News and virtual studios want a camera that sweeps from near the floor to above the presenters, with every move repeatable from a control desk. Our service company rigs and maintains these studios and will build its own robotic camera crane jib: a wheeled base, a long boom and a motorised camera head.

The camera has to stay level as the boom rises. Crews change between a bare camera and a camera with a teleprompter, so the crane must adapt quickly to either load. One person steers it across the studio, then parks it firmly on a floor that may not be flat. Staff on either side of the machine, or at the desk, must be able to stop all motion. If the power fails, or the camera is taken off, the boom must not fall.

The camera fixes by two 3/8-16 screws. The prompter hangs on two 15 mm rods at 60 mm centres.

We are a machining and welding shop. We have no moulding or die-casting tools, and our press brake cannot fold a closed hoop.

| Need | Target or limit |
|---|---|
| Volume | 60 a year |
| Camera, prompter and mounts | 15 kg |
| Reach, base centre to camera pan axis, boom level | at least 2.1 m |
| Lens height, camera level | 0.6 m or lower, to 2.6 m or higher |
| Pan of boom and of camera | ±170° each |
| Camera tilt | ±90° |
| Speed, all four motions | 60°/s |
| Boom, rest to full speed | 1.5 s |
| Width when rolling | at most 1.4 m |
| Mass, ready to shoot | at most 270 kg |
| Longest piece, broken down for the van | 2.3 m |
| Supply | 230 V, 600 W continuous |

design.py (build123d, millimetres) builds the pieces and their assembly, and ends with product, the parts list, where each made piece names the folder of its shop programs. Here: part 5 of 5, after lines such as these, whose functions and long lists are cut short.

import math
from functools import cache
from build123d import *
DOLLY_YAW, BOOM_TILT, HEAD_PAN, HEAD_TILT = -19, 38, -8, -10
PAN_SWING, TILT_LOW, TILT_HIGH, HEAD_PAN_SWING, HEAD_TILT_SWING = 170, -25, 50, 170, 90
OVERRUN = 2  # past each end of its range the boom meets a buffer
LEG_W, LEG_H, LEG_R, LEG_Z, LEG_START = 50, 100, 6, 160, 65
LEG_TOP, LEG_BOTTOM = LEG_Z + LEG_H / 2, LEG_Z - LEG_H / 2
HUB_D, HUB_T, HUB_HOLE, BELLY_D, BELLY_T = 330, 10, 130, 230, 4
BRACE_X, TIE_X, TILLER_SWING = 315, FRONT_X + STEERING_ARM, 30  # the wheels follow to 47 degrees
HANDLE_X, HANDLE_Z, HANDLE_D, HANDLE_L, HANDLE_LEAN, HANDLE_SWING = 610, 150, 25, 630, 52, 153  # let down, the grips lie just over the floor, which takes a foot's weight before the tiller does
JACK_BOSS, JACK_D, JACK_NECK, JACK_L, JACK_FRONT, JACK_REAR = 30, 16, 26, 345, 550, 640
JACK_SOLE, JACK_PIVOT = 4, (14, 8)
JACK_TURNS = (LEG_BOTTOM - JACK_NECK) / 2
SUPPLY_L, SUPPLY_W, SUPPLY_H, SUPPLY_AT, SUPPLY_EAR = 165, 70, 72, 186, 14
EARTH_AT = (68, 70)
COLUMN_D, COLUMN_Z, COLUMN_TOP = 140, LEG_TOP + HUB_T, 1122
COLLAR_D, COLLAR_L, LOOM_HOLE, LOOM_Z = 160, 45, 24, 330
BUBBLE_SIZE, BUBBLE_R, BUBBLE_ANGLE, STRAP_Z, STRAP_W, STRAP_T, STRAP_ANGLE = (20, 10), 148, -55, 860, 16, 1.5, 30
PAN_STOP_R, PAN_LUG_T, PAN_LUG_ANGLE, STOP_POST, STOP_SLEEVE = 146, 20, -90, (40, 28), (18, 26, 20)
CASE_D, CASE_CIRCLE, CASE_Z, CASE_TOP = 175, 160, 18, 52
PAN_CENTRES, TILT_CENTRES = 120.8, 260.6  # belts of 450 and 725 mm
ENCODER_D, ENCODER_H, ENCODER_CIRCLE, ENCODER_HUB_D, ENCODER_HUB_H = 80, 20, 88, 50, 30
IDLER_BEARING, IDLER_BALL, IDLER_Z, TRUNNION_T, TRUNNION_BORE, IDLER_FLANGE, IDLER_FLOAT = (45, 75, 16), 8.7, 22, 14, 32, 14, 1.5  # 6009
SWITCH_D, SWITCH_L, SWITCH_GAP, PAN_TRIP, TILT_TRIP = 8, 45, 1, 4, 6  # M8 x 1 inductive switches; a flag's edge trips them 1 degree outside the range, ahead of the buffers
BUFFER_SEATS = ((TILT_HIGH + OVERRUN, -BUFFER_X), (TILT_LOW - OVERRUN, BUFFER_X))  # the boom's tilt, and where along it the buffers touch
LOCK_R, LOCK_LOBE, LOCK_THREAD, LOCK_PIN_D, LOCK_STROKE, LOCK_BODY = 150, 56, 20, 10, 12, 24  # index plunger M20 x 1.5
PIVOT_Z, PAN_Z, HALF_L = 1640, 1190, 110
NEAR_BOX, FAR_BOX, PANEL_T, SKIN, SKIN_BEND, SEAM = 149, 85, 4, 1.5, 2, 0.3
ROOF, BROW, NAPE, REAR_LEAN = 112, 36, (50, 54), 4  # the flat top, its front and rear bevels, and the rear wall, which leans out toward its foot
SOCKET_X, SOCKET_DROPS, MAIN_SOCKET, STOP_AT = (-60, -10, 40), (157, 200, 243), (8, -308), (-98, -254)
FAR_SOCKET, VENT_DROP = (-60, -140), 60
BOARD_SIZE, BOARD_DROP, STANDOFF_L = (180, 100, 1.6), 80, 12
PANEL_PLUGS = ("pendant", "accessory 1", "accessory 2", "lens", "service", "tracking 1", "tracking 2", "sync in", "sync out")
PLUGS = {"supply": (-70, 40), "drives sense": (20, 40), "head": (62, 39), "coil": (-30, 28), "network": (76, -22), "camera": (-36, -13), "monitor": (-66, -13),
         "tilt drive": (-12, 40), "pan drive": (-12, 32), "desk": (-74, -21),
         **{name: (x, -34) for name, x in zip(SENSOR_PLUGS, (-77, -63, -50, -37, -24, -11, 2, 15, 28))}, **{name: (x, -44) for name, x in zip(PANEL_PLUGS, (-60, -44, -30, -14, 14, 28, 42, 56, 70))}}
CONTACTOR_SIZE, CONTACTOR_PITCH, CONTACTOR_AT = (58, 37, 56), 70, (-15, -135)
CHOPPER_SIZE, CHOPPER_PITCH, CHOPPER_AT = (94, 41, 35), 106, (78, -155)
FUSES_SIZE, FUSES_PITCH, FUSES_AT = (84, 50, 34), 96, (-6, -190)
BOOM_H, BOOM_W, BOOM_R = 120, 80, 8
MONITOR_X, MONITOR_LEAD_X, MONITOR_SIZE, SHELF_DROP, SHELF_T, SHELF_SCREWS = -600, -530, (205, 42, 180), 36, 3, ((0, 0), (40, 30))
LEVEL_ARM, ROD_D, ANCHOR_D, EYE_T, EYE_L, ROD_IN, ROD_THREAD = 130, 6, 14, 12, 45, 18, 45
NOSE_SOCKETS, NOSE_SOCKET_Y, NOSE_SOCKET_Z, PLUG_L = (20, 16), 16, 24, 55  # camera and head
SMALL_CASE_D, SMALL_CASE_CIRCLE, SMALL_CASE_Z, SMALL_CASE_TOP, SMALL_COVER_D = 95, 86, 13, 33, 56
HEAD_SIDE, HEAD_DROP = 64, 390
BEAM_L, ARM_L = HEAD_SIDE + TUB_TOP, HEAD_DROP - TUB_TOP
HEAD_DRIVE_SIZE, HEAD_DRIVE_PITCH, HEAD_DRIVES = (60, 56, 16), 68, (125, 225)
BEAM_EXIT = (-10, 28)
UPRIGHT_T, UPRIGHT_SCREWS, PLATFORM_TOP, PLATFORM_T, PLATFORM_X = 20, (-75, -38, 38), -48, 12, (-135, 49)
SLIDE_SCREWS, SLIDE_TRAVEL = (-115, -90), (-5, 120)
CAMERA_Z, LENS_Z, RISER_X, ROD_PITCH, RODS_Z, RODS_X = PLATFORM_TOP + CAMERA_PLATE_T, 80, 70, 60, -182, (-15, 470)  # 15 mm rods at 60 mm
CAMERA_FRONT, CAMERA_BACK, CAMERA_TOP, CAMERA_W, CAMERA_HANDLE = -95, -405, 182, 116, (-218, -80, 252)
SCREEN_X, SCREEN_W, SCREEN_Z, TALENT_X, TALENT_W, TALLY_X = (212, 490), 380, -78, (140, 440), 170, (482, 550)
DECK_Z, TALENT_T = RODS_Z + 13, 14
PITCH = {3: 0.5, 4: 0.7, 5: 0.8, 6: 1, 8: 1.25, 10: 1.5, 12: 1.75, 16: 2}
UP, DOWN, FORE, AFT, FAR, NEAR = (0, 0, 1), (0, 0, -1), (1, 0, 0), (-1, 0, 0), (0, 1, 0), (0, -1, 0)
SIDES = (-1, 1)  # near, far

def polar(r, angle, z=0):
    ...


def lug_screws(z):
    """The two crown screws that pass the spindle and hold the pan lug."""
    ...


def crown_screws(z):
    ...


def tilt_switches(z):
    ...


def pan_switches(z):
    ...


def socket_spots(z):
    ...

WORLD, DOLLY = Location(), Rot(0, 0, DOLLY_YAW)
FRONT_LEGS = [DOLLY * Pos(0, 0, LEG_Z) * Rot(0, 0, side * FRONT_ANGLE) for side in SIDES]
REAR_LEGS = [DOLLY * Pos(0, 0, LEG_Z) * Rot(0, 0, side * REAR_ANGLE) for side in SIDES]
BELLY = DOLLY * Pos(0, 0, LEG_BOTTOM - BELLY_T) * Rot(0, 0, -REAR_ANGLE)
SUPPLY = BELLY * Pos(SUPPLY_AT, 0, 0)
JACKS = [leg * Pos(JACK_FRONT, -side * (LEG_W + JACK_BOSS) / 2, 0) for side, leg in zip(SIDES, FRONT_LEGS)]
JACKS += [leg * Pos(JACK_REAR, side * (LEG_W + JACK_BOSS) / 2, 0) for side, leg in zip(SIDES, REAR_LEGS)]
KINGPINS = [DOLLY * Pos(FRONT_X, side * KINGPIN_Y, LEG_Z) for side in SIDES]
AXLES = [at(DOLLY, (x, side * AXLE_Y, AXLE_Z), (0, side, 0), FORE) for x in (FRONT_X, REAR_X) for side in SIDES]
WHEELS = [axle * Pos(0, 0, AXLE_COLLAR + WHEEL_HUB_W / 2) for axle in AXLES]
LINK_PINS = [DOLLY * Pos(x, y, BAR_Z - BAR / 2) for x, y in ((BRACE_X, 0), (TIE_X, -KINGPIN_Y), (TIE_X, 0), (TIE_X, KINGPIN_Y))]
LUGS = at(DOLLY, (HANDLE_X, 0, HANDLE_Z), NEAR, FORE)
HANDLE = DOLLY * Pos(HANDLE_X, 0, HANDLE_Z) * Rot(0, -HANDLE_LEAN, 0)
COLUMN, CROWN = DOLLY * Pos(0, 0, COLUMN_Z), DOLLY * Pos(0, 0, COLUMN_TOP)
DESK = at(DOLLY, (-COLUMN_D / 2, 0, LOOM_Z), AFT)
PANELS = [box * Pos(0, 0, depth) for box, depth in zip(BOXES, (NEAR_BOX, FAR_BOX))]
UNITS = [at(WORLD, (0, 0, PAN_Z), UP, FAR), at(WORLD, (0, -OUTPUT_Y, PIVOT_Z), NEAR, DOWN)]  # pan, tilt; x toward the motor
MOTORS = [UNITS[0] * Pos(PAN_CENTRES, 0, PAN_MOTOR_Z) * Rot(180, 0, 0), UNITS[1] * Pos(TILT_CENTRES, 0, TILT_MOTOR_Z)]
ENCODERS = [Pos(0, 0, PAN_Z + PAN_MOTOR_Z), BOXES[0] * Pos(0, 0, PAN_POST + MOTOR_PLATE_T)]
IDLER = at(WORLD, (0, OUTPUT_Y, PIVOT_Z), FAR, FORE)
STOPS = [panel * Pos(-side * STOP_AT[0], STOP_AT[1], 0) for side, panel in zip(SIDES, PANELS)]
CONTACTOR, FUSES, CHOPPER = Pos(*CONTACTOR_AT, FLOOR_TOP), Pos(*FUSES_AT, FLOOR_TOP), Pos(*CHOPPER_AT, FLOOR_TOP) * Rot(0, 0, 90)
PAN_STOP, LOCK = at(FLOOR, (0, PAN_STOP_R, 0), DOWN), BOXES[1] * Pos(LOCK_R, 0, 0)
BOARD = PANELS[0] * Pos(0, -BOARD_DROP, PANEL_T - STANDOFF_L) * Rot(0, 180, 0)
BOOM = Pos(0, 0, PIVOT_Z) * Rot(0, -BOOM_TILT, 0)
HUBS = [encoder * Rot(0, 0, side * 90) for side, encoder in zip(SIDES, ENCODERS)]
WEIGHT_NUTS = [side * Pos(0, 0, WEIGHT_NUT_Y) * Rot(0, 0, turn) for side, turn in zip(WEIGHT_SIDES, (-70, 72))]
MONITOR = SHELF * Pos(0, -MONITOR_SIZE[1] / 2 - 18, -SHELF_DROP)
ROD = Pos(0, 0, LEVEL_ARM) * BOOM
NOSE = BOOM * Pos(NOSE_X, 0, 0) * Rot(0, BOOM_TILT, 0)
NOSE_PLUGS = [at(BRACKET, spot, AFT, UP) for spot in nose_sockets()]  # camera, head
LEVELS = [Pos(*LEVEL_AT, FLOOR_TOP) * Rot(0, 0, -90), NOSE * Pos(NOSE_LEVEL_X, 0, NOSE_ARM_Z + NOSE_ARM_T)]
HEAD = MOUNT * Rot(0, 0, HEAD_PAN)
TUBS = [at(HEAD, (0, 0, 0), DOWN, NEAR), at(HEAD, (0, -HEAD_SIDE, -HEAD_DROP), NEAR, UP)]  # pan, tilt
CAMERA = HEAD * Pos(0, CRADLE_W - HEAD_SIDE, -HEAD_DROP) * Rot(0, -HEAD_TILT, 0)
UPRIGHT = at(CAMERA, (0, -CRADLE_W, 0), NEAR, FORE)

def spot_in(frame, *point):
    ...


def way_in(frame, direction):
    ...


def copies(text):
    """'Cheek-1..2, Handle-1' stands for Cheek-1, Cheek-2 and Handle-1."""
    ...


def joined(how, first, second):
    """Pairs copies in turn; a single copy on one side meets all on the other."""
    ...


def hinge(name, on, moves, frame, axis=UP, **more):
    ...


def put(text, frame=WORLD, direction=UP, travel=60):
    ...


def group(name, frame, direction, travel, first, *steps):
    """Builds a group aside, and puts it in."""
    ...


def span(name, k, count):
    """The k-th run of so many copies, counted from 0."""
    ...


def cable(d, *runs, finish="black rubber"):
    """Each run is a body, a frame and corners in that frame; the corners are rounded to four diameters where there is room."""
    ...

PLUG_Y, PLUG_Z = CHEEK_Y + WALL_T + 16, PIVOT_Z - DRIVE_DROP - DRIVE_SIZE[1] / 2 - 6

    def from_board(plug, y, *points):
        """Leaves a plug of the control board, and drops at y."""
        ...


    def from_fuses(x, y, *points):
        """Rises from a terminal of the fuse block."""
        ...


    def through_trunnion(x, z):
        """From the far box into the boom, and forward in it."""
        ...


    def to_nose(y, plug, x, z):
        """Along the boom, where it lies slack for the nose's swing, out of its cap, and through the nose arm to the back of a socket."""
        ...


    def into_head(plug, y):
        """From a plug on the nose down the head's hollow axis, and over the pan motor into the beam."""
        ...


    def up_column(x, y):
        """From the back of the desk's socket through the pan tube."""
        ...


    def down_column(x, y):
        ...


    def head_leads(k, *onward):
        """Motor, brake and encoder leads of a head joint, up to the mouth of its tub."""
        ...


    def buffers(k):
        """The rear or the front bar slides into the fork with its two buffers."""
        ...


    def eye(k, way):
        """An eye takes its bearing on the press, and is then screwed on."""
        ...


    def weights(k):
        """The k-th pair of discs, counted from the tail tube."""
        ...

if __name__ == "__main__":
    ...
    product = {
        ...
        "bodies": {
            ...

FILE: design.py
            "boom": copies(
                "Root tube-1, Cradle plate-1..2, Hub screw-1..16, Reducer output-2, Tilt tube-1, Encoder hub-2, Encoder set screw-2, Trunnion-1, Trunnion bearing inner ring-1, Tilt flag-1, Cross sleeve-1..4, "
                "Cradle screw-1..8, Cuff-1..2, Splice plate-1..4, Joint ring-1..2, Joint screw-1..32, Tail tube-1, Front tube-1, Boom cap-1..2, Tail knob-1..2, "
                "Rivet nut-1..3, Bow handle-1, Bow screw-1..2, Weight barrel-1, Weight bar-1, Weight pin-1, Weight-1..8, "
                "Weight nut-1..2, Nut lock-1, Lever-1, Monitor bracket-1, Bracket screw-1..2, Bracket sleeve-1..2, Bracket washer-1..2, Bracket nut-1..2, Operator monitor-1, Monitor screw-1..2, Tail grommet-1, Nose barrel-1, Nose bearing outer ring-1..2"),
            "rod": copies("Levelling rod-1, Rod eye-1..2, Eye bearing-1..2, Rod nut-1..3, Turnbuckle-1, Turnbuckle stud-1, Turnbuckle nut-1"),
            "nose": copies("Nose arm-1, Nose side-1..2, Nose screw-1..8, Nose pin-1, Nose pin screw-1..2, Nose shim-1..2, Nose bearing inner ring-1..2, Nose anchor-1, Nose spacer-1..2, Level sensor-2, "
                           "Level screw-3..4, Head mount-1, Cable sleeve-1, Mount screw-1..6, Head pan screw-1..6, Head reducer output-1, "
                           "Socket bracket-1, Socket bracket screw-1..2, Camera socket-1, Camera plug-1, Head socket-1, Head plug-1"),
            "head": copies("Head beam-1, Head arm-1, Corner dowel-1, Diamond pin-3, Corner screw-1..4, Head reducer case-1..2, Motor can-1..2, Can screw-1..12, Head stator-1..2, Head brake-1..2, Brake screw-1..6, "
                           "Head encoder-1..2, Reader screw-1..6, Head drive-1..2, Head drive screw-1..4, Beam lid-1, Arm lid-1, Lid screw-1..11, Head cap-1, Head cap screw-1..4, Head grommet-1, "
                           "Tilt cover-1, Cover screw-1..4"),
            **{f"head {axis} rotor": copies(f"Rotor shaft-{k}, Head reducer input-{k}, Head rotor-{k}, Brake hub-{k}, Encoder ring-{k}") for k, axis in enumerate(("pan", "tilt"), 1)},
            "cradle": copies("Upright-1, Head reducer output-2, Upright screw-1..6, Platform-1, Platform screw-1..3"),
            "payload": copies("Camera plate-1, Slide screw-1..2, Camera screw-1..2, Prompter screw-1..2, Camera adapter-1, Wedge lock-1, Rod support-1, Stop collar-1..2, Collar set screw-1..2, "
                              "Camera-1, Lens-1, Prompter carriage-1, Prompter hood-1, Prompter glass-1, Prompter monitor-1, Talent monitor-1, Tally display-1"),
        },
        "joins": [
            # MIG fillets on the steel frames, TIG on the handle, the column, the drive covers and the boom
            *joined("weld", "Hub plate-1", "Front leg-1..2, Rear leg-1..2"), *joined("weld", "Belly plate-1", "Front leg-1..2, Rear leg-1..2"),
            *joined("weld", "Front leg-1..2, Rear leg-1..2", "Kingpin block-1..2, Axle plate-1..2"), *joined("weld", "Front leg-1..2, Rear leg-1..2", "Jack boss-1..4"),
            *joined("weld", "Cross brace-1", "Front leg-1..2"), *joined("weld", "Knuckle-1..2, Axle plate-1..2", "Stub axle-1..4"), *joined("weld", "Knuckle-1..2", "Steering arm-1..2"),
            *joined("weld", "Cross brace-1", "Stop plate-1"), *joined("weld", "Tiller-1", "Handle lug-1..2"), *joined("weld", "Handle-1", "Grip bar-1"),
            *joined("weld", "Column-1", "Foot flange-1, Crown flange-1, Column collar-1, Gusset-1..4"), *joined("weld", "Foot flange-1", "Gusset-1..4"),
            *joined("weld", "Root tube-1", "Cuff-1..2"), *joined("weld", "Tail tube-1", "Weight barrel-1"), *joined("weld", "Near band-1, Far band-1", "Near front band-1, Far front band-1"),
            *joined("press", "Kingpin block-1..2", "Kingpin bush-1..4"), *joined("press", "Wheel hub-1..4", "Wheel bearing outer ring-1..8"), *joined("press", "Grip bar-1", "Grip-1..2"),
            *joined("press", "Nose barrel-1", "Nose bearing outer ring-1..2"), *joined("press", "Trunnion-1", "Trunnion bearing inner ring-1"), *joined("press", "Rod eye-1..2", "Eye bearing-1..2"),
            *joined("press", "Housing floor-1", "Cheek dowel-1..2, Diamond pin-1..2"), *joined("press", "Head arm-1", "Corner dowel-1, Diamond pin-3"), *joined("press", "Near panel-1", "Board standoff-1..6"),
            *joined("press", "Head reducer input-1..2", "Rotor shaft-1..2"), *joined("press", "Handle-1", "Handle plug-1"), *joined("press", "Pan tube-1", "Edge sleeve-1..2"),
            *joined("press", "Pan spindle-1, Cradle plate-1", "Pan tube-1, Tilt tube-1"), *joined("press", "Stop post-1", "Stop sleeve-1"), *joined("press", "Weight bar-1", "Weight pin-1"),
            *joined("crimp", "Tail tube-1", "Rivet nut-1"), *joined("crimp", "Front tube-1", "Rivet nut-2..3"), *joined("tie", "Cable strap-1", "Column-1"),
            # retaining compound on round seats, epoxy on the barrel and caps; every screw without a lock nut goes in with threadlocker, but for the slide's and the camera's
            *joined("glue", "Head mount-1", "Cable sleeve-1"), *joined("glue", "Foot flange-1", "Bubble level-1"), *joined("glue", "Motor can-1..2", "Head stator-1..2"),
            *[pair for part in ("Head rotor", "Brake hub", "Encoder ring") for pair in joined("glue", "Rotor shaft-1..2", part + "-1..2")],
            *joined("glue", "Front tube-1", "Nose barrel-1"), *joined("glue", "Tail tube-1, Front tube-1", "Boom cap-1..2"),
        ],
        "joints": [
            hinge("boom pan", "dolly", "housing", UNITS[0], range=[DOLLY_YAW - PAN_SWING, DOLLY_YAW + PAN_SWING]),
            hinge("boom tilt", "housing", "boom", BOOM, NEAR, range=[TILT_LOW - BOOM_TILT, TILT_HIGH - BOOM_TILT]),
            {"name": "tilt lock", "type": "slide", "on": "housing", "moves": "lock pin", "at": spot_in(LOCK, 0, 0, 0), "axis": list(NEAR), "range": [0, LOCK_STROKE],
             "after": {"boom tilt": -BOOM_TILT}, "holds_by": ["Lock body-1", "Lock pin-1"]},
            hinge("levelling", "boom", "nose", NOSE, NEAR),
            hinge("rod", "housing", "rod", ROD, NEAR),
            # The head tilts from straight down to straight up. With the prompter fitted, the controller keeps its hood off head and boom: the camera looks up 30 degrees at most,
            # and head pan stays within -140 to 90 while it looks up, and -160 to 125 otherwise. The bare camera has all of both ranges, but for looking up past 45 with pan beyond 120.
            # Below -20 of boom the camera looks down 25 at most, to keep off the floor.
            hinge("head pan", "nose", "head", HEAD, range=[-HEAD_PAN_SWING - HEAD_PAN, HEAD_PAN_SWING - HEAD_PAN]),
            hinge("head tilt", "head", "cradle", UPRIGHT, range=[-HEAD_TILT_SWING - HEAD_TILT, HEAD_TILT_SWING - HEAD_TILT]),
            # As drawn, the prompter leaves 7 N m on the tilt drive; the bare camera balances toward the front of the slot.
            {"name": "balance", "type": "slide", "on": "cradle", "moves": "payload", "at": spot_in(CAMERA, SLIDE_SCREWS[0], 0, PLATFORM_TOP), "axis": way_in(CAMERA, FORE),
             "range": list(SLIDE_TRAVEL), "holds_by": ["Slide screw-1", "Platform-1"]},
            *[hinge(f"{axis} input", "housing", f"{axis} input", frame * Pos(0, 0, CASE_TOP)) for axis, frame in zip(("pan", "tilt"), UNITS)],
            *[hinge(f"{axis} rotor", "housing", f"{axis} rotor", frame, way) for axis, frame, way in zip(("pan", "tilt"), MOTORS, (DOWN, UP))],
            *[hinge(f"head {axis} rotor", "head", f"head {axis} rotor", frame * Pos(0, 0, SMALL_CASE_TOP)) for axis, frame in zip(("pan", "tilt"), TUBS)],
            hinge("steering", "dolly", "tiller", LINK_PINS[0], range=[-TILLER_SWING, TILLER_SWING], after={"handle": 60}, holds_by="hand"),
            hinge("handle", "tiller", "handle", HANDLE, FAR, range=[0, HANDLE_SWING], holds_by="hand"),
            *[hinge(f"kingpin {k}", "dolly", f"knuckle {k}", frame) for k, frame in enumerate(KINGPINS, 1)],
            hinge("tie bar", "knuckle 1", "tie bar", LINK_PINS[1]),
            *[hinge(f"wheel {k}", f"knuckle {k}" if k < 3 else "dolly", f"wheel {k}", frame, UP if k % 2 == 0 else DOWN) for k, frame in enumerate(WHEELS, 1)],
            # The jacks stand just down on the floor, and are wound up for rolling; five turns further down they lift the wheels clear
            *[{"name": f"jack {k}", "type": "screw", "on": "dolly", "moves": f"jack {k}", "at": spot_in(frame, 0, 0, -LEG_H / 2), "axis": list(UP), "pitch": PITCH[JACK_D],
               "range": [0, 360 * JACK_TURNS]} for k, frame in enumerate(JACKS, 1)],
            *[hinge(f"pad {k}", f"jack {k}", f"pad {k}", frame * Pos(0, 0, JACK_PIVOT[1] - LEG_Z)) for k, frame in enumerate(JACKS, 1)],
        ],
        "stops": [
            {"joint": "steering", "at": TILLER_SWING, "between": ["Tiller-1", "Tiller stop-1"]}, {"joint": "steering", "at": -TILLER_SWING, "between": ["Tiller-1", "Tiller stop-2"]},
            {"joint": "handle", "at": 0, "between": ["Handle-1", "Handle sleeve-2"]}, {"joint": "handle", "at": HANDLE_SWING, "between": ["Handle-1", "Handle sleeve-3"]},
            *[{"joint": "balance", "at": end, "between": [f"Slide screw-{k}", "Platform-1"]} for k, end in enumerate(SLIDE_TRAVEL, 1)],
            *[{"joint": "boom pan", "at": DOLLY_YAW + side * (PAN_SWING + OVERRUN), "between": ["Stop sleeve-1", "Pan lug-1"]} for side in SIDES],
            *[{"joint": "boom tilt", "at": tilt - BOOM_TILT, "between": ["Cradle plate-1", buffer]} for (tilt, _), buffer in zip(BUFFER_SEATS, ("Buffer-1", "Buffer-3"))],
            *[{"joint": "tilt lock", "at": end, "between": ["Lock pin-1", "Lock body-1"]} for end in (0, LOCK_STROKE)],
            *[{"joint": f"jack {k}", "at": 360 * JACK_TURNS, "between": [f"Jack-{k}", f"Jack boss-{k}"]} for k in range(1, 5)],
        ],
        "loops": [
            {"between": ["rod", "nose"], "at": spot_in(NOSE, 0, 0, LEVEL_ARM), "axis": list(NEAR)},
            {"between": ["tie bar", "knuckle 2"], "at": spot_in(LINK_PINS[3], 0, 0, 0), "axis": list(UP)},
            {"between": ["tiller", "tie bar"], "type": "slot", "at": spot_in(LINK_PINS[2], 0, 0, 0), "axis": list(UP), "along": way_in(DOLLY, FORE)},
        ],
        "couples": [
            {"follows": "pan input", "drive": "boom pan", "ratio": 100, "between": ["Reducer input-1", "Reducer case-1"], "unit": True},
            {"follows": "tilt input", "drive": "boom tilt", "ratio": -100, "between": ["Reducer input-2", "Reducer output-2"], "unit": True},
            {"follows": "pan rotor", "drive": "pan input", "between": ["Motor pulley-1", "Pulley-1"], "belt": "Pan belt-1"},
            {"follows": "tilt rotor", "drive": "tilt input", "between": ["Motor pulley-2", "Pulley-2"], "belt": "Tilt belt-1"},
            {"follows": "head pan rotor", "drive": "head pan", "ratio": -100, "between": ["Head reducer input-1", "Head reducer case-1"], "unit": True},
            {"follows": "head tilt rotor", "drive": "head tilt", "ratio": -100, "between": ["Head reducer input-2", "Head reducer output-2"], "unit": True},
        ],
        # Boom: 1.27 N m x 300 x 0.66 at 11 A. The drives give 18 A at most, so that the dolly neither tips nor slips; the brakes hold 390 N m. Head: 0.6 N m x 100 x 0.67.
        "drives": [
            *[{"joint": f"boom {axis}", "by": [f"Servo motor-{k}", f"Motor shaft-{k}"], "rated": 250, "peak": 400, "speed": 60, "brake": True} for k, axis in enumerate(("pan", "tilt"), 1)],
            *[{"joint": f"head {axis}", "by": [f"Head stator-{k}", f"Head rotor-{k}"], "rated": 40, "peak": 105, "speed": 60, "brake": True} for k, axis in enumerate(("pan", "tilt"), 1)],
        ],
        "tools": [{"on": "Camera plate-1", "at": spot_in(CAMERA, 0, 0, CAMERA_Z), "payload_kg": 15}],
        "rolls": {"along": way_in(DOLLY, FORE), "wheels": [[f"wheel {k}", f"Tyre-{k}"] for k in range(1, 5)]},
        # Rails: 230 V mains, 3 A, ends in the fused supply under the dolly, whose earth is bonded to the frame. 48 V, 12.5 A and 42 A for 5 s, rises in 6 mm2 to the fuse block's studs.
        # A balanced boom takes torque only to gather speed, for about a second: both boom axes at peak and full speed take 1580 W, head 160 W, the rest 110 W. Steady moves take under 400 W.
        # From the studs the contactor switches 48 V to the block's fuses: 20 A and 2.5 mm2 for each boom drive, 5 A for the head, 15 A for the brake chopper, which takes the 100 J of a stop.
        # The studs also feed the control board, through its 5 A fuse. Its converters give 12 V, 5 A (camera, monitor, stop loops, sensors), 12 V, 5 A (prompter, desk, panel sockets),
        # 5 V, 1 A (encoders) and 3.3 V (processor). Each 12 V branch has a fuse that suits its plug; a short at a panel socket leaves the contactor's rail alone.
        # Boom pan and tilt motors, 11 A rated and 18 A peak: motor and brake lead and encoder lead from the drive on each cheek, which makes the brake's 24 V.
        # Each of these drives has a lead from the board with CAN, safe torque off and its two limit switches, which so stop it without the processor.
        # Head pan and tilt motors, 3 A rated and 8 A peak: motor, brake and encoder leads from the two drives in the head's arm. The head's socket brings them 48 V from the fuse block, and CAN and safe torque off from the board.
        # Output encoders, limit switches and the housing's level sensor have leads to the board, where each pin-out has a plug of its own. The nose's level sensor takes 12 V and CAN from the board's lead, at the head's socket.
        # Two stop loops each run in series through the desk's button, the near button and the far button. One feeds the contactor's coil, the other the drives' safe torque off.
        # Either stops all four axes and closes the brakes, and so does pulling the desk's plug. The processor watches both loops and the switched 48 V, and restarts only if they agree.
        # The camera's loom has 12 V for camera and prompter, RS422 for the lens, and four coaxial cores: video and genlock to the desk's socket, the monitor's video, the prompter's video.
        # A loom of several leads is drawn as one cable
        "cables": [
            cable(8, ("dolly", DOLLY, (170, -850, 4), (31, -728, 4), (-131, -573, 4), (-270, -410, 4), (-275, -330, 40)), ("dolly", SUPPLY, (SUPPLY_L / 2 + 70, 0, -SUPPLY_H / 2), (SUPPLY_L / 2 + 14, 0, -SUPPLY_H / 2))),  # mains
            cable(10, from_fuses(13, -12, (7, 5, 1337)), ("dolly", WORLD, (7, 5, 1100), (30, 20, 600), (7, 5, LEG_BOTTOM - BELLY_T - SUPPLY_H / 2)),
                  ("dolly", SUPPLY, (-SUPPLY_L / 2 - 14, 0, -SUPPLY_H / 2))),  # 48 V feed
            cable(4, ("dolly", SUPPLY, (-SUPPLY_L / 2, 22, -SUPPLY_H / 2)), ("dolly", BELLY, (EARTH_AT[0], 22, -SUPPLY_H / 2), (EARTH_AT[0], EARTH_AT[1] - 22, -3), (EARTH_AT[0], EARTH_AT[1] - 5, -3)),
                  finish="green rubber"),  # earth
            cable(5, from_board("supply", -186, (70, -190, 1330), (28, -205, 1300)), ("housing", FUSES, (34, -15, FUSES_SIZE[2]))),  # 48 V to the board
            *[cable(5, from_fuses(side * 16 - 9, 18, spot_in(CONTACTOR, side * 16, -8, 63)), finish="red rubber") for side in SIDES],  # 48 V to the contactor and back
            cable(4, from_board("coil", -188, (44, -188, 1400), (44, -165, 1290)), ("housing", CONTACTOR, (58, 0, 36), (CONTACTOR_SIZE[0] / 2, 0, 36))),
            cable(6, from_fuses(34, 10, (78, -180, 1285)), ("housing", CHOPPER, (-25, 0, CHOPPER_SIZE[2]))),  # brake chopper
            cable(3, from_board("drives sense", -190, (-20, -196, 1400), (-20, -204, 1300)), ("housing", FUSES, (-14, -14, FUSES_SIZE[2]))),  # the board watches the switched 48 V
            cable(6, from_board("network", -166, (-7, -166, 1400), (-7, -166, 1337)), *down_column(-7, 3)),
            cable(6, from_board("desk", -170, (17, -170, 1400), (17, -170, 1328), (0, -60, 1328)), *down_column(0, -8)),  # the desk's 12 V, CAN and both stop loops
            cable(9, ("dolly", DESK, (0, 0, PLUG_L)), ("dolly", DOLLY, (-180, 0, LOOM_Z), (-320, -40, 225), (-425, -65, 130), (-400, -210, 50), (-320, -370, 4.5), (-139, -581, 4.5), (23, -736, 4.5),
                                                       (162, -858, 4.5))),  # studio loom to the desk
            cable(7, from_fuses(-36, -14, (-42, -160, 1330), (-48, -160, 1426), (-48, -130, 1426), (-36, -PLUG_Y, 1426), (-36, -PLUG_Y, PLUG_Z))),  # tilt drive's power
            cable(4, from_board("tilt drive", -190, (-6, -160, 1432), (-6, -150, 1432), (-12, -PLUG_Y, 1432), (-12, -PLUG_Y, PLUG_Z))),
            cable(6, ("housing", WORLD, (36, -PLUG_Y, PLUG_Z), (36, -PLUG_Y, 1413), (36, -46, 1413), (36, -46, 1389)), finish="orange rubber"),  # tilt motor and brake
            cable(4, ("housing", WORLD, (12, -PLUG_Y, PLUG_Z), (12, -PLUG_Y, 1414), (12, -50, 1414), (36, -14, 1414), (36, -14, 1389)), finish="blue rubber"),  # tilt motor's encoder
            cable(7, from_fuses(-36, 4, (-39, -158, 1338), (-39, PLUG_Y, 1338), (-36, PLUG_Y, PLUG_Z))),  # pan drive's power
            cable(4, from_board("pan drive", -194, (-28, -164, 1400), (-28, -164, 1340), (-28, 60, 1340), (-12, 82, 1365), (-12, 82, 1420), (-12, PLUG_Y, 1436), (-12, PLUG_Y, PLUG_Z))),
            cable(6, ("housing", WORLD, (12, PLUG_Y, PLUG_Z), (12, PLUG_Y, 1426), (68, 112, 1426), (68, PAN_CENTRES, 1357), (42, PAN_CENTRES, 1357)), finish="orange rubber"),  # pan motor and brake
            cable(4, ("housing", WORLD, (36, PLUG_Y, PLUG_Z), (36, PLUG_Y, 1436), (36, PAN_CENTRES, 1415), (36, PAN_CENTRES, 1400)), finish="blue rubber"),  # pan motor's encoder
            cable(3, from_board("pan encoder", -182, (30, -165, 1400), (30, -165, 1299), (30, -52, 1299), (74, -30, 1299), (74, 0, 1299), (56, 0, 1299))),
            cable(3, ("housing", ENCODERS[1], (ENCODER_D / 2 + 16, 0, 11), (76, 0, 11), (76, -70, 27)), ("housing", BOARD, (*PLUGS["tilt encoder"], 30), (*PLUGS["tilt encoder"], BOARD_SIZE[2]))),
            *[cable(3, from_board(f"pan limit {k + 1}", -185, (-30 + k * 4, -185, 1380), (-30 + k * 4, -185, 1305), (-30 + k * 4, -52, 1305), (-60, y - 25, 1314), (-75, y, 1300), (-75, y, 1270), (x, y, 1250), (x, y, z)))
              for k, (x, y, z) in enumerate(pan_switches(PAN_Z - 20 + SWITCH_GAP + SWITCH_L))],
            *[cable(3, from_board(f"tilt limit {k + 1}", -180, (39, -180, 1400), (39, -180, 1312 + k * 4), (39, 88, 1312 + k * 4), (82, 148, 1312 + k * 4), (82, 148, 1500)), ("housing", IDLER, (x, y, z + 24), (x, y, z)))
              for k, (x, y, z) in enumerate(tilt_switches(TRUNNION_T + 6 + SWITCH_GAP + SWITCH_L))],
            cable(4, from_board("near stop", -160), ("housing", STOPS[0], (0, 30, -70), (0, 0, -70), (0, 0, -42))),
            cable(4, from_board("far stop", -168, (-39, -168, 1380), (-39, -168, 1314), (-39, 84, 1314), (-62, 100, 1314)), ("housing", STOPS[1], (0, 0, -62), (0, 0, -42))),
            cable(3, from_board("level", -190, (25, -160, 1400), (25, -160, 1322), (25, 84, 1322), (80, 84, 1290)), ("housing", LEVELS[0], (38, 0, 16), (15, 0, 9))),
            *[cable(3, ("housing", PANELS[0], (x, y, -10), (x, y, -30 - k)), ("housing", BOARD, (*PLUGS[plug], 18 + k), (*PLUGS[plug], BOARD_SIZE[2])))
              for k, (plug, (x, y, _)) in enumerate(zip(PANEL_PLUGS, [(*MAIN_SOCKET, 0), *sorted(socket_spots(0), reverse=True)]))],
            cable(5, from_fuses(-25, -6, (-34, -164, 1330), (-34, 136, 1330), (-38, 136, 1560)), *through_trunnion(0, 0), *to_nose(18, 1, -3, 2)),  # the head's 48 V
            cable(5, from_board("head", -186, (-39, -164, 1420), (-39, -164, 1330), (-39, 130, 1330), (-46, 130, 1560)), *through_trunnion(-7, 6), *to_nose(13, 1, 3, 2)),  # the head's CAN, safe torque off and 12 V
            cable(6, *into_head(1, 4), ("head", TUBS[0], (HEAD_SIDE + 34, 5, 42)), ("head", TUBS[1], (ARM_L - 30, 5, 34), (HEAD_DRIVES[1] + 48, 5, 26), (HEAD_DRIVES[1] + 30, 5, 26))),  # from the head's plug to its drives
            cable(3, ("nose", LEVELS[1], (15, 0, 9), (60, -12, 9)), ("nose", NOSE_PLUGS[1], (-5, 0, -80), (-5, 0, -14))),  # nose's level sensor
            cable(6, from_board("camera", -170, (-39, -170, 1400), (-39, -170, 1322), (-39, 142, 1322), (-54, 142, 1560)), *through_trunnion(-7, -6), *to_nose(7, 0, 4, 4)),  # 12 V and lens control
            cable(5, *up_column(-3, 11), ("housing", WORLD, (-14, 56, 1330), (-58, 92, 1324), (-72, 104, 1360), (-72, 122, 1560)), *through_trunnion(1, 9), *to_nose(0, 0, -4, 4)),  # video and genlock
            cable(4, ("housing", PANELS[1], (*FAR_SOCKET, -10), (*FAR_SOCKET, -44)), ("housing", WORLD, (60, 126, 1560)), *through_trunnion(2, -9), *to_nose(-6, 0, 4, -4)),  # prompter's video
            cable(3, ("boom", MONITOR, (-70, MONITOR_SIZE[1] / 2, 160), (-70, 65, 160)), ("boom", BOOM, (MONITOR_LEAD_X - 2.6, 0, BOOM_H / 2 + 30), (MONITOR_LEAD_X - 2.6, 0, 25), (120, -12, 25)),
                  *to_nose(-12, 0, -4, -4)),  # monitor's video
            cable(7, *into_head(0, -3.5), ("head", TUBS[0], (85, *BEAM_EXIT), (BEAM_L + 45, *BEAM_EXIT)),
                  ("head", HEAD, (52, -165, -95), (10, -160, -175), (-85, -135, -225), (-115, -40, -245)),
                  ("payload", CAMERA, (-135, -150, 5), (-195, -125, 5), (-195, -118, 100), (-195, -CAMERA_W / 2 - 5, 100))),  # camera's loom, from its plug; it hangs in a loop for the tilt
            cable(5, from_board("monitor", -160, (39, -160, 1400), (39, -160, 1328), (39, 88, 1328), (90, 135, 1328), (90, 140, 1560), (8, 148, PIVOT_Z)),
                  ("boom", BOOM, (9, 70, 0), (9, 0, 0), (-120, 0, 0), (MONITOR_LEAD_X + 1.6, 0, 0), (MONITOR_LEAD_X + 1.6, 0, BOOM_H / 2 + 30)),
                  ("boom", MONITOR, (-50, 65, 160), (-50, MONITOR_SIZE[1] / 2, 160))),  # monitor's 12 V and CAN
            cable(4, ("housing", PANELS[1], (*FAR_SOCKET, PANEL_T + 6), (*FAR_SOCKET, 50)), ("housing", WORLD, (135, 190, 1440), (160, 150, 1300), (120, 150, 1200)),
                  ("dolly", WORLD, (10, 190, 1060), (10, 190, 880), (15, 150, 840), (25, 110, 880), (35, 90, 930),
                   *[polar(COLUMN_D / 2 + 3, STRAP_ANGLE, STRAP_Z + z) for z in (70, -80)], (165, 45, 560), (175, 110, 400), (150, 260, 200), (150, 420, 2),
                   (120, 700, 2))),  # prompter's video, laid by hand; its slack for the pan hangs behind the column
            *head_leads(0, (TUBS[0], (HEAD_SIDE + 41, 0, 44)), (TUBS[1], (ARM_L - 34, 0, 41), (HEAD_DRIVES[1] + 18, 14, 50), (HEAD_DRIVES[1] + 18, 14, 36))),
            *head_leads(1, (TUBS[1], (HEAD_DRIVES[0] - 18, 14, 51), (HEAD_DRIVES[0] - 18, 14, 36))),

            cable(5, ("head", TUBS[1], (HEAD_DRIVES[1] - 30, 0, 24), (HEAD_DRIVES[0] + 30, 0, 24))),  # power and CAN from drive to drive
            cable(4, ("payload", CAMERA, (CAMERA_BACK, -20, 10), (-450, -20, 0), (-475, -25, -60), (-450, -40, -108), (-390, -62, -112), (-250, -62, -84), (-160, -62, -80), (-50, -60, -145), (50, -60, -165),
                      (TALENT_X[0], -60, DECK_Z + TALENT_T / 2))),  # camera to prompter
        ],
        "order": [
            # dolly
            {"put": ["Belly plate-1"]}, put("Front leg-1..2, Rear leg-1..2", travel=120), put("Hub plate-1"),
            *[put(f"{name}-{k}", leg, FORE) for name, legs in (("Kingpin block", FRONT_LEGS), ("Axle plate", REAR_LEGS)) for k, leg in enumerate(legs, 1)],
            put("Cross brace-1", DOLLY, FORE, 120), put("Stop plate-1"), put("Jack boss-1..4", travel=120), *[put(f"Stub axle-{k}", AXLES[k - 1]) for k in (3, 4)],
            put("Kingpin bush-1, Kingpin bush-3", direction=DOWN, travel=30), put("Kingpin bush-2, Kingpin bush-4", travel=30),
            *[step for k, axle in enumerate(AXLES[:2], 1) for step in group(f"knuckle {k}", axle, UP, 90, f"Knuckle-{k}", put(f"Steering arm-{k}", DOLLY, FORE), put(f"Stub axle-{k}", axle))],
            put("Kingpin shim-1..4", DOLLY, AFT, 45), put("Kingpin-1..2", travel=150), put("Kingpin washer-1..2", direction=DOWN, travel=30), put("Kingpin nut-1..2", direction=DOWN, travel=30),
            put("Tiller stop-1..2", direction=DOWN), put("Tiller stop nut-1..2", travel=20), put("Tie bar-1"), put("Link shim-1..4", DOLLY, FORE, 40),
            *group("tiller", WORLD, DOWN, 80, "Tiller-1", put("Handle lug-1..2")),
            put("Link pin-1..4", direction=DOWN), put("Link washer-1..4", travel=20), put("Link nut-1..4", travel=20),
            put("Jack-1..4, Jack pad-1..4, Jack sole-1..4", direction=DOWN, travel=JACK_L), put("Jack nut-1..4", travel=150),
            put("Supply-1", direction=DOWN), put("Supply screw-1..4", direction=DOWN),
            put("Earth lug-1", direction=DOWN, travel=20), put("Earth screw-1", direction=DOWN, travel=20),
            *[step for k, wheel in enumerate(WHEELS, 1) for step in (
                *group(f"wheel {k}", wheel, UP, 120, f"Wheel hub-{k}, Tyre-{k}", put(f"Wheel bearing inner ring-{2 * k - 1}, Wheel bearing outer ring-{2 * k - 1}", wheel, DOWN),
                       put(f"Wheel spacer-{k}", wheel, UP, 70), put(f"Wheel bearing inner ring-{2 * k}, Wheel bearing outer ring-{2 * k}", wheel)),
                put(f"Axle washer-{k}", wheel, UP, 30), put(f"Axle nut-{k}", wheel, UP, 30))],
            # column
            *group("column", WORLD, UP, 60, "Foot flange-1", put("Column-1"), put("Gusset-1..4"), put("Column collar-1", travel=70), put("Crown flange-1"), put("Desk socket-1", DESK, UP, 20)),
            put("Foot screw-1..8"), put("Bubble level-1", travel=20), put("Desk plug-1", DESK, UP, 20), {"put": ["Cable strap-1"], "in_place": "tied"},
            *group("handle", WORLD, UP, 80, "Handle-1", put("Grip bar-1", HANDLE), put("Grip-1", HANDLE, NEAR, 120), put("Grip-2", HANDLE, FAR, 120),
                   put("Handle plug-1", HANDLE, DOWN, 20), put("Handle sleeve-1", LUGS)),
            put("Handle sleeve-2", DOLLY, AFT, 30), put("Handle sleeve-3", DOLLY, FORE), put("Handle bolt-1..3", LUGS), put("Handle nut-1..3", LUGS, DOWN, 20),
            # housing with the pan drive, both cheeks and the spindle; the endless belts are slipped over their pulleys with the motor slid in, not wound
            *group("housing", WORLD, UP, 60, "Housing floor-1",
                   put("Cheek dowel-1..2, Diamond pin-1..2"), put("Reducer output-1, Reducer case-1, Reducer input-1"), put("Reducer screw-1..8"), put("Pulley-1"), put("Pulley screw-1..6"),
                   put("Limit switch-1..2"), put("Switch nut-1..2", direction=DOWN, travel=30), put("Level sensor-1"), put("Level screw-1..2"),
                   put("Contactor-1, Fuse block-1, Brake chopper-1"), put("Power screw-1..6"),
                   *group("stop post", WORLD, DOWN, 30, "Stop post-1", put("Stop sleeve-1", direction=DOWN, travel=30)), put("Stop post screw-1"), put("Pan post-1..8"),
                   *group("pan motor", WORLD, UP, 60, "Motor plate-1", put("Servo motor-1, Motor shaft-1"), put("Motor screw-1..4", travel=130), put("Motor pulley-1", direction=DOWN),
                          put("Pulley set screw-1", MOTORS[0], FORE, 20)),
                   {"put": ["Pan belt-1"], "in_place": "wound"}, put("Encoder bridge-1"), put("Pan post washer-1..8"), put("Pan post screw-1..8", travel=100),
                   put("Encoder-1, Encoder hub-1"), put("Encoder screw-1..3"),
                   *group("near cheek", WORLD, UP, 240, "Cheek-1", put("Near bar-1..4", WORLD, NEAR), put("Bar screw-1..4", WORLD, FAR),
                          put("Reducer output-2, Reducer case-2, Reducer input-2", WORLD, NEAR), put("Reducer screw-9..16", WORLD, NEAR), put("Pulley-2", WORLD, NEAR), put("Pulley screw-7..12", WORLD, NEAR),
                          *group("near cradle", WORLD, FAR, 150, "Cradle plate-1", put("Tilt tube-1", WORLD, NEAR, 30)), put("Hub screw-1..8", WORLD, FAR)),
                   put("Cheek tie-1..2", WORLD, FAR), put("Tie screw-1..2", WORLD, NEAR),
                   *group("far cheek", WORLD, UP, 240, "Far cheek-1", put("Far bar-1..4", WORLD, FAR), put("Bar screw-5..8", WORLD, NEAR), put("Lock body-1, Lock pin-1", WORLD, FAR, 30),
                          put("Bearing housing-1", WORLD, FAR), put("Bearing housing screw-1..8", WORLD, FAR),
                          *group("trunnion", WORLD, NEAR, 60, "Trunnion-1", put("Tilt flag-1", WORLD, FAR), put("Trunnion bearing inner ring-1, Trunnion bearing outer ring-1", WORLD, FAR)),
                          put("Cradle plate-2", WORLD, NEAR), put("Hub screw-9..16", WORLD, NEAR), put("Limit switch-3..4", WORLD, FAR), put("Switch nut-3..4", WORLD, FAR)),
                   put("Cheek screw-1..8", direction=DOWN), put("Tie screw-3..4", WORLD, FAR), *buffers(0),
                   put("Servo drive-1", WORLD, NEAR), put("Drive screw-1..4", WORLD, NEAR), put("Servo drive-2", WORLD, FAR), put("Drive screw-5..8", WORLD, FAR),
                   *group("spindle", WORLD, DOWN, 160, "Pan spindle-1", put("Pan tube-1"), put("Edge sleeve-2", direction=DOWN, travel=15), put("Flag nut-1", travel=20), put("Pan flag-1")),
                   put("Spindle screw-1..8", direction=DOWN, travel=80), put("Encoder set screw-1", WORLD, NEAR, 20), put("Edge sleeve-1", travel=15)),
            *[{"put": [f"Crown screw-{k}"], "path": [[0, 0, -50], way_in(CROWN, spot)]} for k, spot in enumerate(crown_screws(0), 1)],
            put("Pan lug-1", CROWN, polar(1, PAN_LUG_ANGLE)), *[{"put": [f"Lug screw-{k}"], "path": [[0, 0, -55], way_in(CROWN, spot)]} for k, spot in enumerate(lug_screws(0), 1)],
            # tilt motor and covers
            put("Tilt post-1..4", WORLD, NEAR),
            *group("tilt motor", WORLD, NEAR, 240, "Motor plate-2", put("Servo motor-2, Motor shaft-2", WORLD, FAR), put("Motor screw-5..8", WORLD, FAR, 130), put("Motor pulley-2", WORLD, NEAR),
                   put("Pulley set screw-2", MOTORS[1], FORE, 20)),
            {"put": ["Tilt belt-1"], "in_place": "wound"}, put("Tilt post washer-1..4", WORLD, NEAR), put("Tilt post screw-1..4", WORLD, NEAR),
            put("Pan post-9..12", WORLD, NEAR), put("Encoder bridge-2", WORLD, NEAR), put("Pan post washer-9..12", WORLD, NEAR), put("Pan post screw-9..12", WORLD, NEAR, 100),
            put("Encoder-2, Encoder hub-2", WORLD, NEAR), put("Encoder screw-4..6", WORLD, NEAR), put("Encoder set screw-2", HUBS[1], FORE, 20),
            put("Rear apron-1", WORLD, AFT, 260), put("Apron screw-1..2", WORLD, AFT), put("Seam bar-1", WORLD, FORE), put("Apron screw-3..4"), *buffers(1),
            put("Front apron-1", WORLD, FORE), put("Apron screw-5..8", WORLD, FORE),
            *group("near cover", WORLD, NEAR, 200, "Near band-1", put("Near front band-1", WORLD, FORE)), *group("far cover", WORLD, FAR, 120, "Far band-1", put("Far front band-1", WORLD, FORE)),
            put("Band screw-1..4, Band screw-9..12", Rot(0, REAR_LEAN, 0), AFT), put("Band screw-5..8, Band screw-13..16", WORLD, FORE),
            *group("near panel", WORLD, NEAR, 100, "Near panel-1", put("Board standoff-1..6", WORLD, NEAR), put("Socket-1..8, Pendant socket-1, Stop button-1", WORLD, NEAR),
                   put("Stop contacts-1, Control board-1", WORLD, FAR), put("Board screw-1..6", WORLD, FAR)),
            *group("far panel", WORLD, FAR, 100, "Far panel-1", put("Socket-9, Stop button-2", WORLD, FAR), put("Stop contacts-2", WORLD, NEAR)),
            put("Panel screw-1..4", WORLD, NEAR), put("Panel screw-5..8", WORLD, FAR), put("Hub cap-1", WORLD, NEAR), put("Hub cap screw-1..4", WORLD, NEAR),
            # boom
            *group("root", BOOM, UP, 260, "Root tube-1", put("Cuff-1", BOOM, AFT), put("Cuff-2", BOOM, FORE), put("Cross sleeve-1..4", WORLD, FAR, 100)),
            put("Cradle screw-1..4", WORLD, NEAR), put("Cradle screw-5..8", WORLD, FAR),
            put("Splice plate-1..2", BOOM, AFT, 120), put("Splice plate-3..4", BOOM, FORE, 120), put("Joint screw-5..12", WORLD, NEAR), put("Joint screw-1..4, Joint screw-13..16", WORLD, FAR),
            put("Joint ring-1", BOOM, AFT, 140), put("Joint ring-2", BOOM, FORE, 140),
            *group("tail", BOOM, AFT, 140, "Tail tube-1", put("Weight barrel-1", WORLD, FAR, 120), put("Boom cap-1", BOOM, AFT), put("Tail grommet-1", BOOM, UP, 20), put("Rivet nut-1", BOOM, DOWN, 20)),
            *group("front", BOOM, FORE, 140, "Front tube-1", put("Nose barrel-1", WORLD, FAR, 100), put("Boom cap-2", BOOM, FORE),
                   put("Rivet nut-2..3", BOOM, UP, 20), put("Bow handle-1", BOOM, UP, 20), put("Bow screw-1..2", BOOM),
                   put("Nose bearing inner ring-1, Nose bearing outer ring-1", WORLD, NEAR), put("Nose bearing inner ring-2, Nose bearing outer ring-2", WORLD, FAR)),
            put("Tail knob-2", WORLD, NEAR), put("Joint screw-21..28", WORLD, NEAR), put("Joint screw-17..20, Joint screw-29..32", WORLD, FAR), put("Tail knob-1", BOOM, DOWN),
            put("Bracket sleeve-1..2", WORLD, NEAR, 100), put("Monitor bracket-1", WORLD, NEAR), put("Bracket screw-1..2", WORLD, NEAR, 120), put("Bracket washer-1..2", WORLD, FAR, 30),
            put("Bracket nut-1..2", WORLD, FAR, 30), put("Operator monitor-1"), put("Monitor screw-1..2", direction=DOWN),
            # nose and levelling rod; the fork is closed last, by its far side. From here on the boom is locked level, and the weights go on in pairs, in step with the load.
            put("Nose pin-1", WORLD, FAR, 100), put("Nose shim-1", WORLD, NEAR), put("Nose shim-2", WORLD, FAR),
            *group("nose", WORLD, NEAR, 120, "Nose arm-1", put("Nose side-1", WORLD, NEAR), put("Nose screw-2..4", WORLD, NEAR), put("Level sensor-2"), put("Level screw-3..4"),
                   put("Socket bracket-1"), put("Socket bracket screw-1..2"), put("Camera socket-1, Head socket-1", WORLD, FORE, 20)),
            put("Nose pin screw-1", WORLD, NEAR),
            *group("rod", BOOM, UP, 120, "Levelling rod-1", put("Rod nut-1", BOOM, AFT), *eye(1, AFT), put("Rod nut-3", BOOM, FORE),
                   put("Turnbuckle-1, Turnbuckle stud-1, Turnbuckle nut-1", BOOM, FORE), put("Rod nut-2", BOOM, FORE), *eye(2, FORE),
                   put("Nose anchor-1", WORLD, FAR, 100), put("Nose spacer-1", WORLD, NEAR, 70), put("Nose spacer-2", WORLD, FAR, 70)),
            put("Root spacer-1..2", BOOM), put("Root anchor-1", WORLD, NEAR, 170), put("Anchor washer-1", WORLD, NEAR), put("Anchor washer-2", WORLD, FAR),
            put("Anchor screw-1, Nose screw-1", WORLD, NEAR), put("Nose side-2", WORLD, FAR), put("Anchor screw-2, Nose pin screw-2, Nose screw-5..8", WORLD, FAR),
            put("Weight bar-1", WORLD, FAR, 320), put("Weight pin-1", BOOM, FORE), *weights(0),
            # head
            *group("head", WORLD, DOWN, 60, "Head arm-1", put("Corner dowel-1, Diamond pin-3"), put("Head beam-1"), put("Corner screw-1..4", travel=70),
                   *[step for k, frame in enumerate(TUBS, 1) for step in (
                       put(f"Head reducer output-{k}, Head reducer case-{k}, Head reducer input-{k}", frame), put(f"Rotor shaft-{k}", frame), put(f"Motor can-{k}", frame, UP, 70),
                       put(span("Can screw", k - 1, 6), frame), put(f"Head stator-{k}, Head rotor-{k}", frame), put(f"Head brake-{k}, Brake hub-{k}", frame), put(span("Brake screw", k - 1, 3), frame),
                       put(f"Head encoder-{k}, Encoder ring-{k}", frame), put(span("Reader screw", k - 1, 3), frame))],
                   put("Head drive-1..2", TUBS[1]), put("Head drive screw-1..4", TUBS[1]), put("Head grommet-1", TUBS[0], FORE, 20),
                   *group("beam lid", TUBS[0], UP, 60, "Beam lid-1", put("Head cap-1", TUBS[0]), put("Head cap screw-1..4", TUBS[0], DOWN)), put("Lid screw-1..5", TUBS[0]),
                   put("Arm lid-1, Tilt cover-1", TUBS[1]), put("Lid screw-6..11", TUBS[1]), put("Cover screw-1..4", TUBS[1]),
                   *group("head mount", WORLD, UP, 110, "Head mount-1", put("Cable sleeve-1", direction=DOWN, travel=30)), put("Head pan screw-1..6"),
                   put("Upright-1", HEAD, FAR), put("Upright screw-1..6", HEAD, FAR), put("Platform-1", CAMERA, DOWN), put("Platform screw-1..3", CAMERA, DOWN)),
            put("Mount screw-1..6"), put("Camera plug-1, Head plug-1", WORLD, FORE, 20), *weights(1),
            # payload
            *group("camera plate", CAMERA, FAR, 200, "Rod support-1", put("Camera plate-1", CAMERA), put("Prompter screw-1..2", CAMERA), put("Camera adapter-1", CAMERA), put("Camera screw-1..2", CAMERA, DOWN)),
            put("Slide screw-1..2", CAMERA, DOWN), {"put": copies("Camera-1, Lens-1"), "path": [way_in(CAMERA, move) for move in ((-80, 0, 0), (0, 0, 15), (0, 300, 0))]}, put("Wedge lock-1", CAMERA, FAR, 100),
            *weights(2),
            put("Prompter carriage-1, Prompter hood-1, Prompter glass-1, Prompter monitor-1, Talent monitor-1, Tally display-1", CAMERA, FORE, 450),
            put("Stop collar-1..2", CAMERA, FORE, 100), put("Collar set screw-1..2", CAMERA, DOWN, 20), *weights(3),
            *[step for k, nut in enumerate(WEIGHT_NUTS, 1) for step in group(f"weight nut {k}", nut, UP, 60, f"Weight nut-{k}", put(("Nut lock-1", "Lever-1")[k - 1], nut, FORE, 30))],
        ],
        "show": [
            {"move": {"boom tilt": -30, "head tilt": 10, "boom pan": -25, "head pan": 25}, "seconds": 1.5},
            {"move": {"boom tilt": -52, "head tilt": 35, "boom pan": 45, "head pan": -50}, "seconds": 2},
            {"move": {"boom tilt": 8, "head tilt": -80, "boom pan": 15, "head pan": 30}, "seconds": 3},
            {"move": {"boom tilt": 0, "head tilt": 0, "boom pan": 0, "head pan": 0}, "seconds": 2},
        ],
        "spec": {"grams": 223000, "volts": 230, "watts": 600},
    }
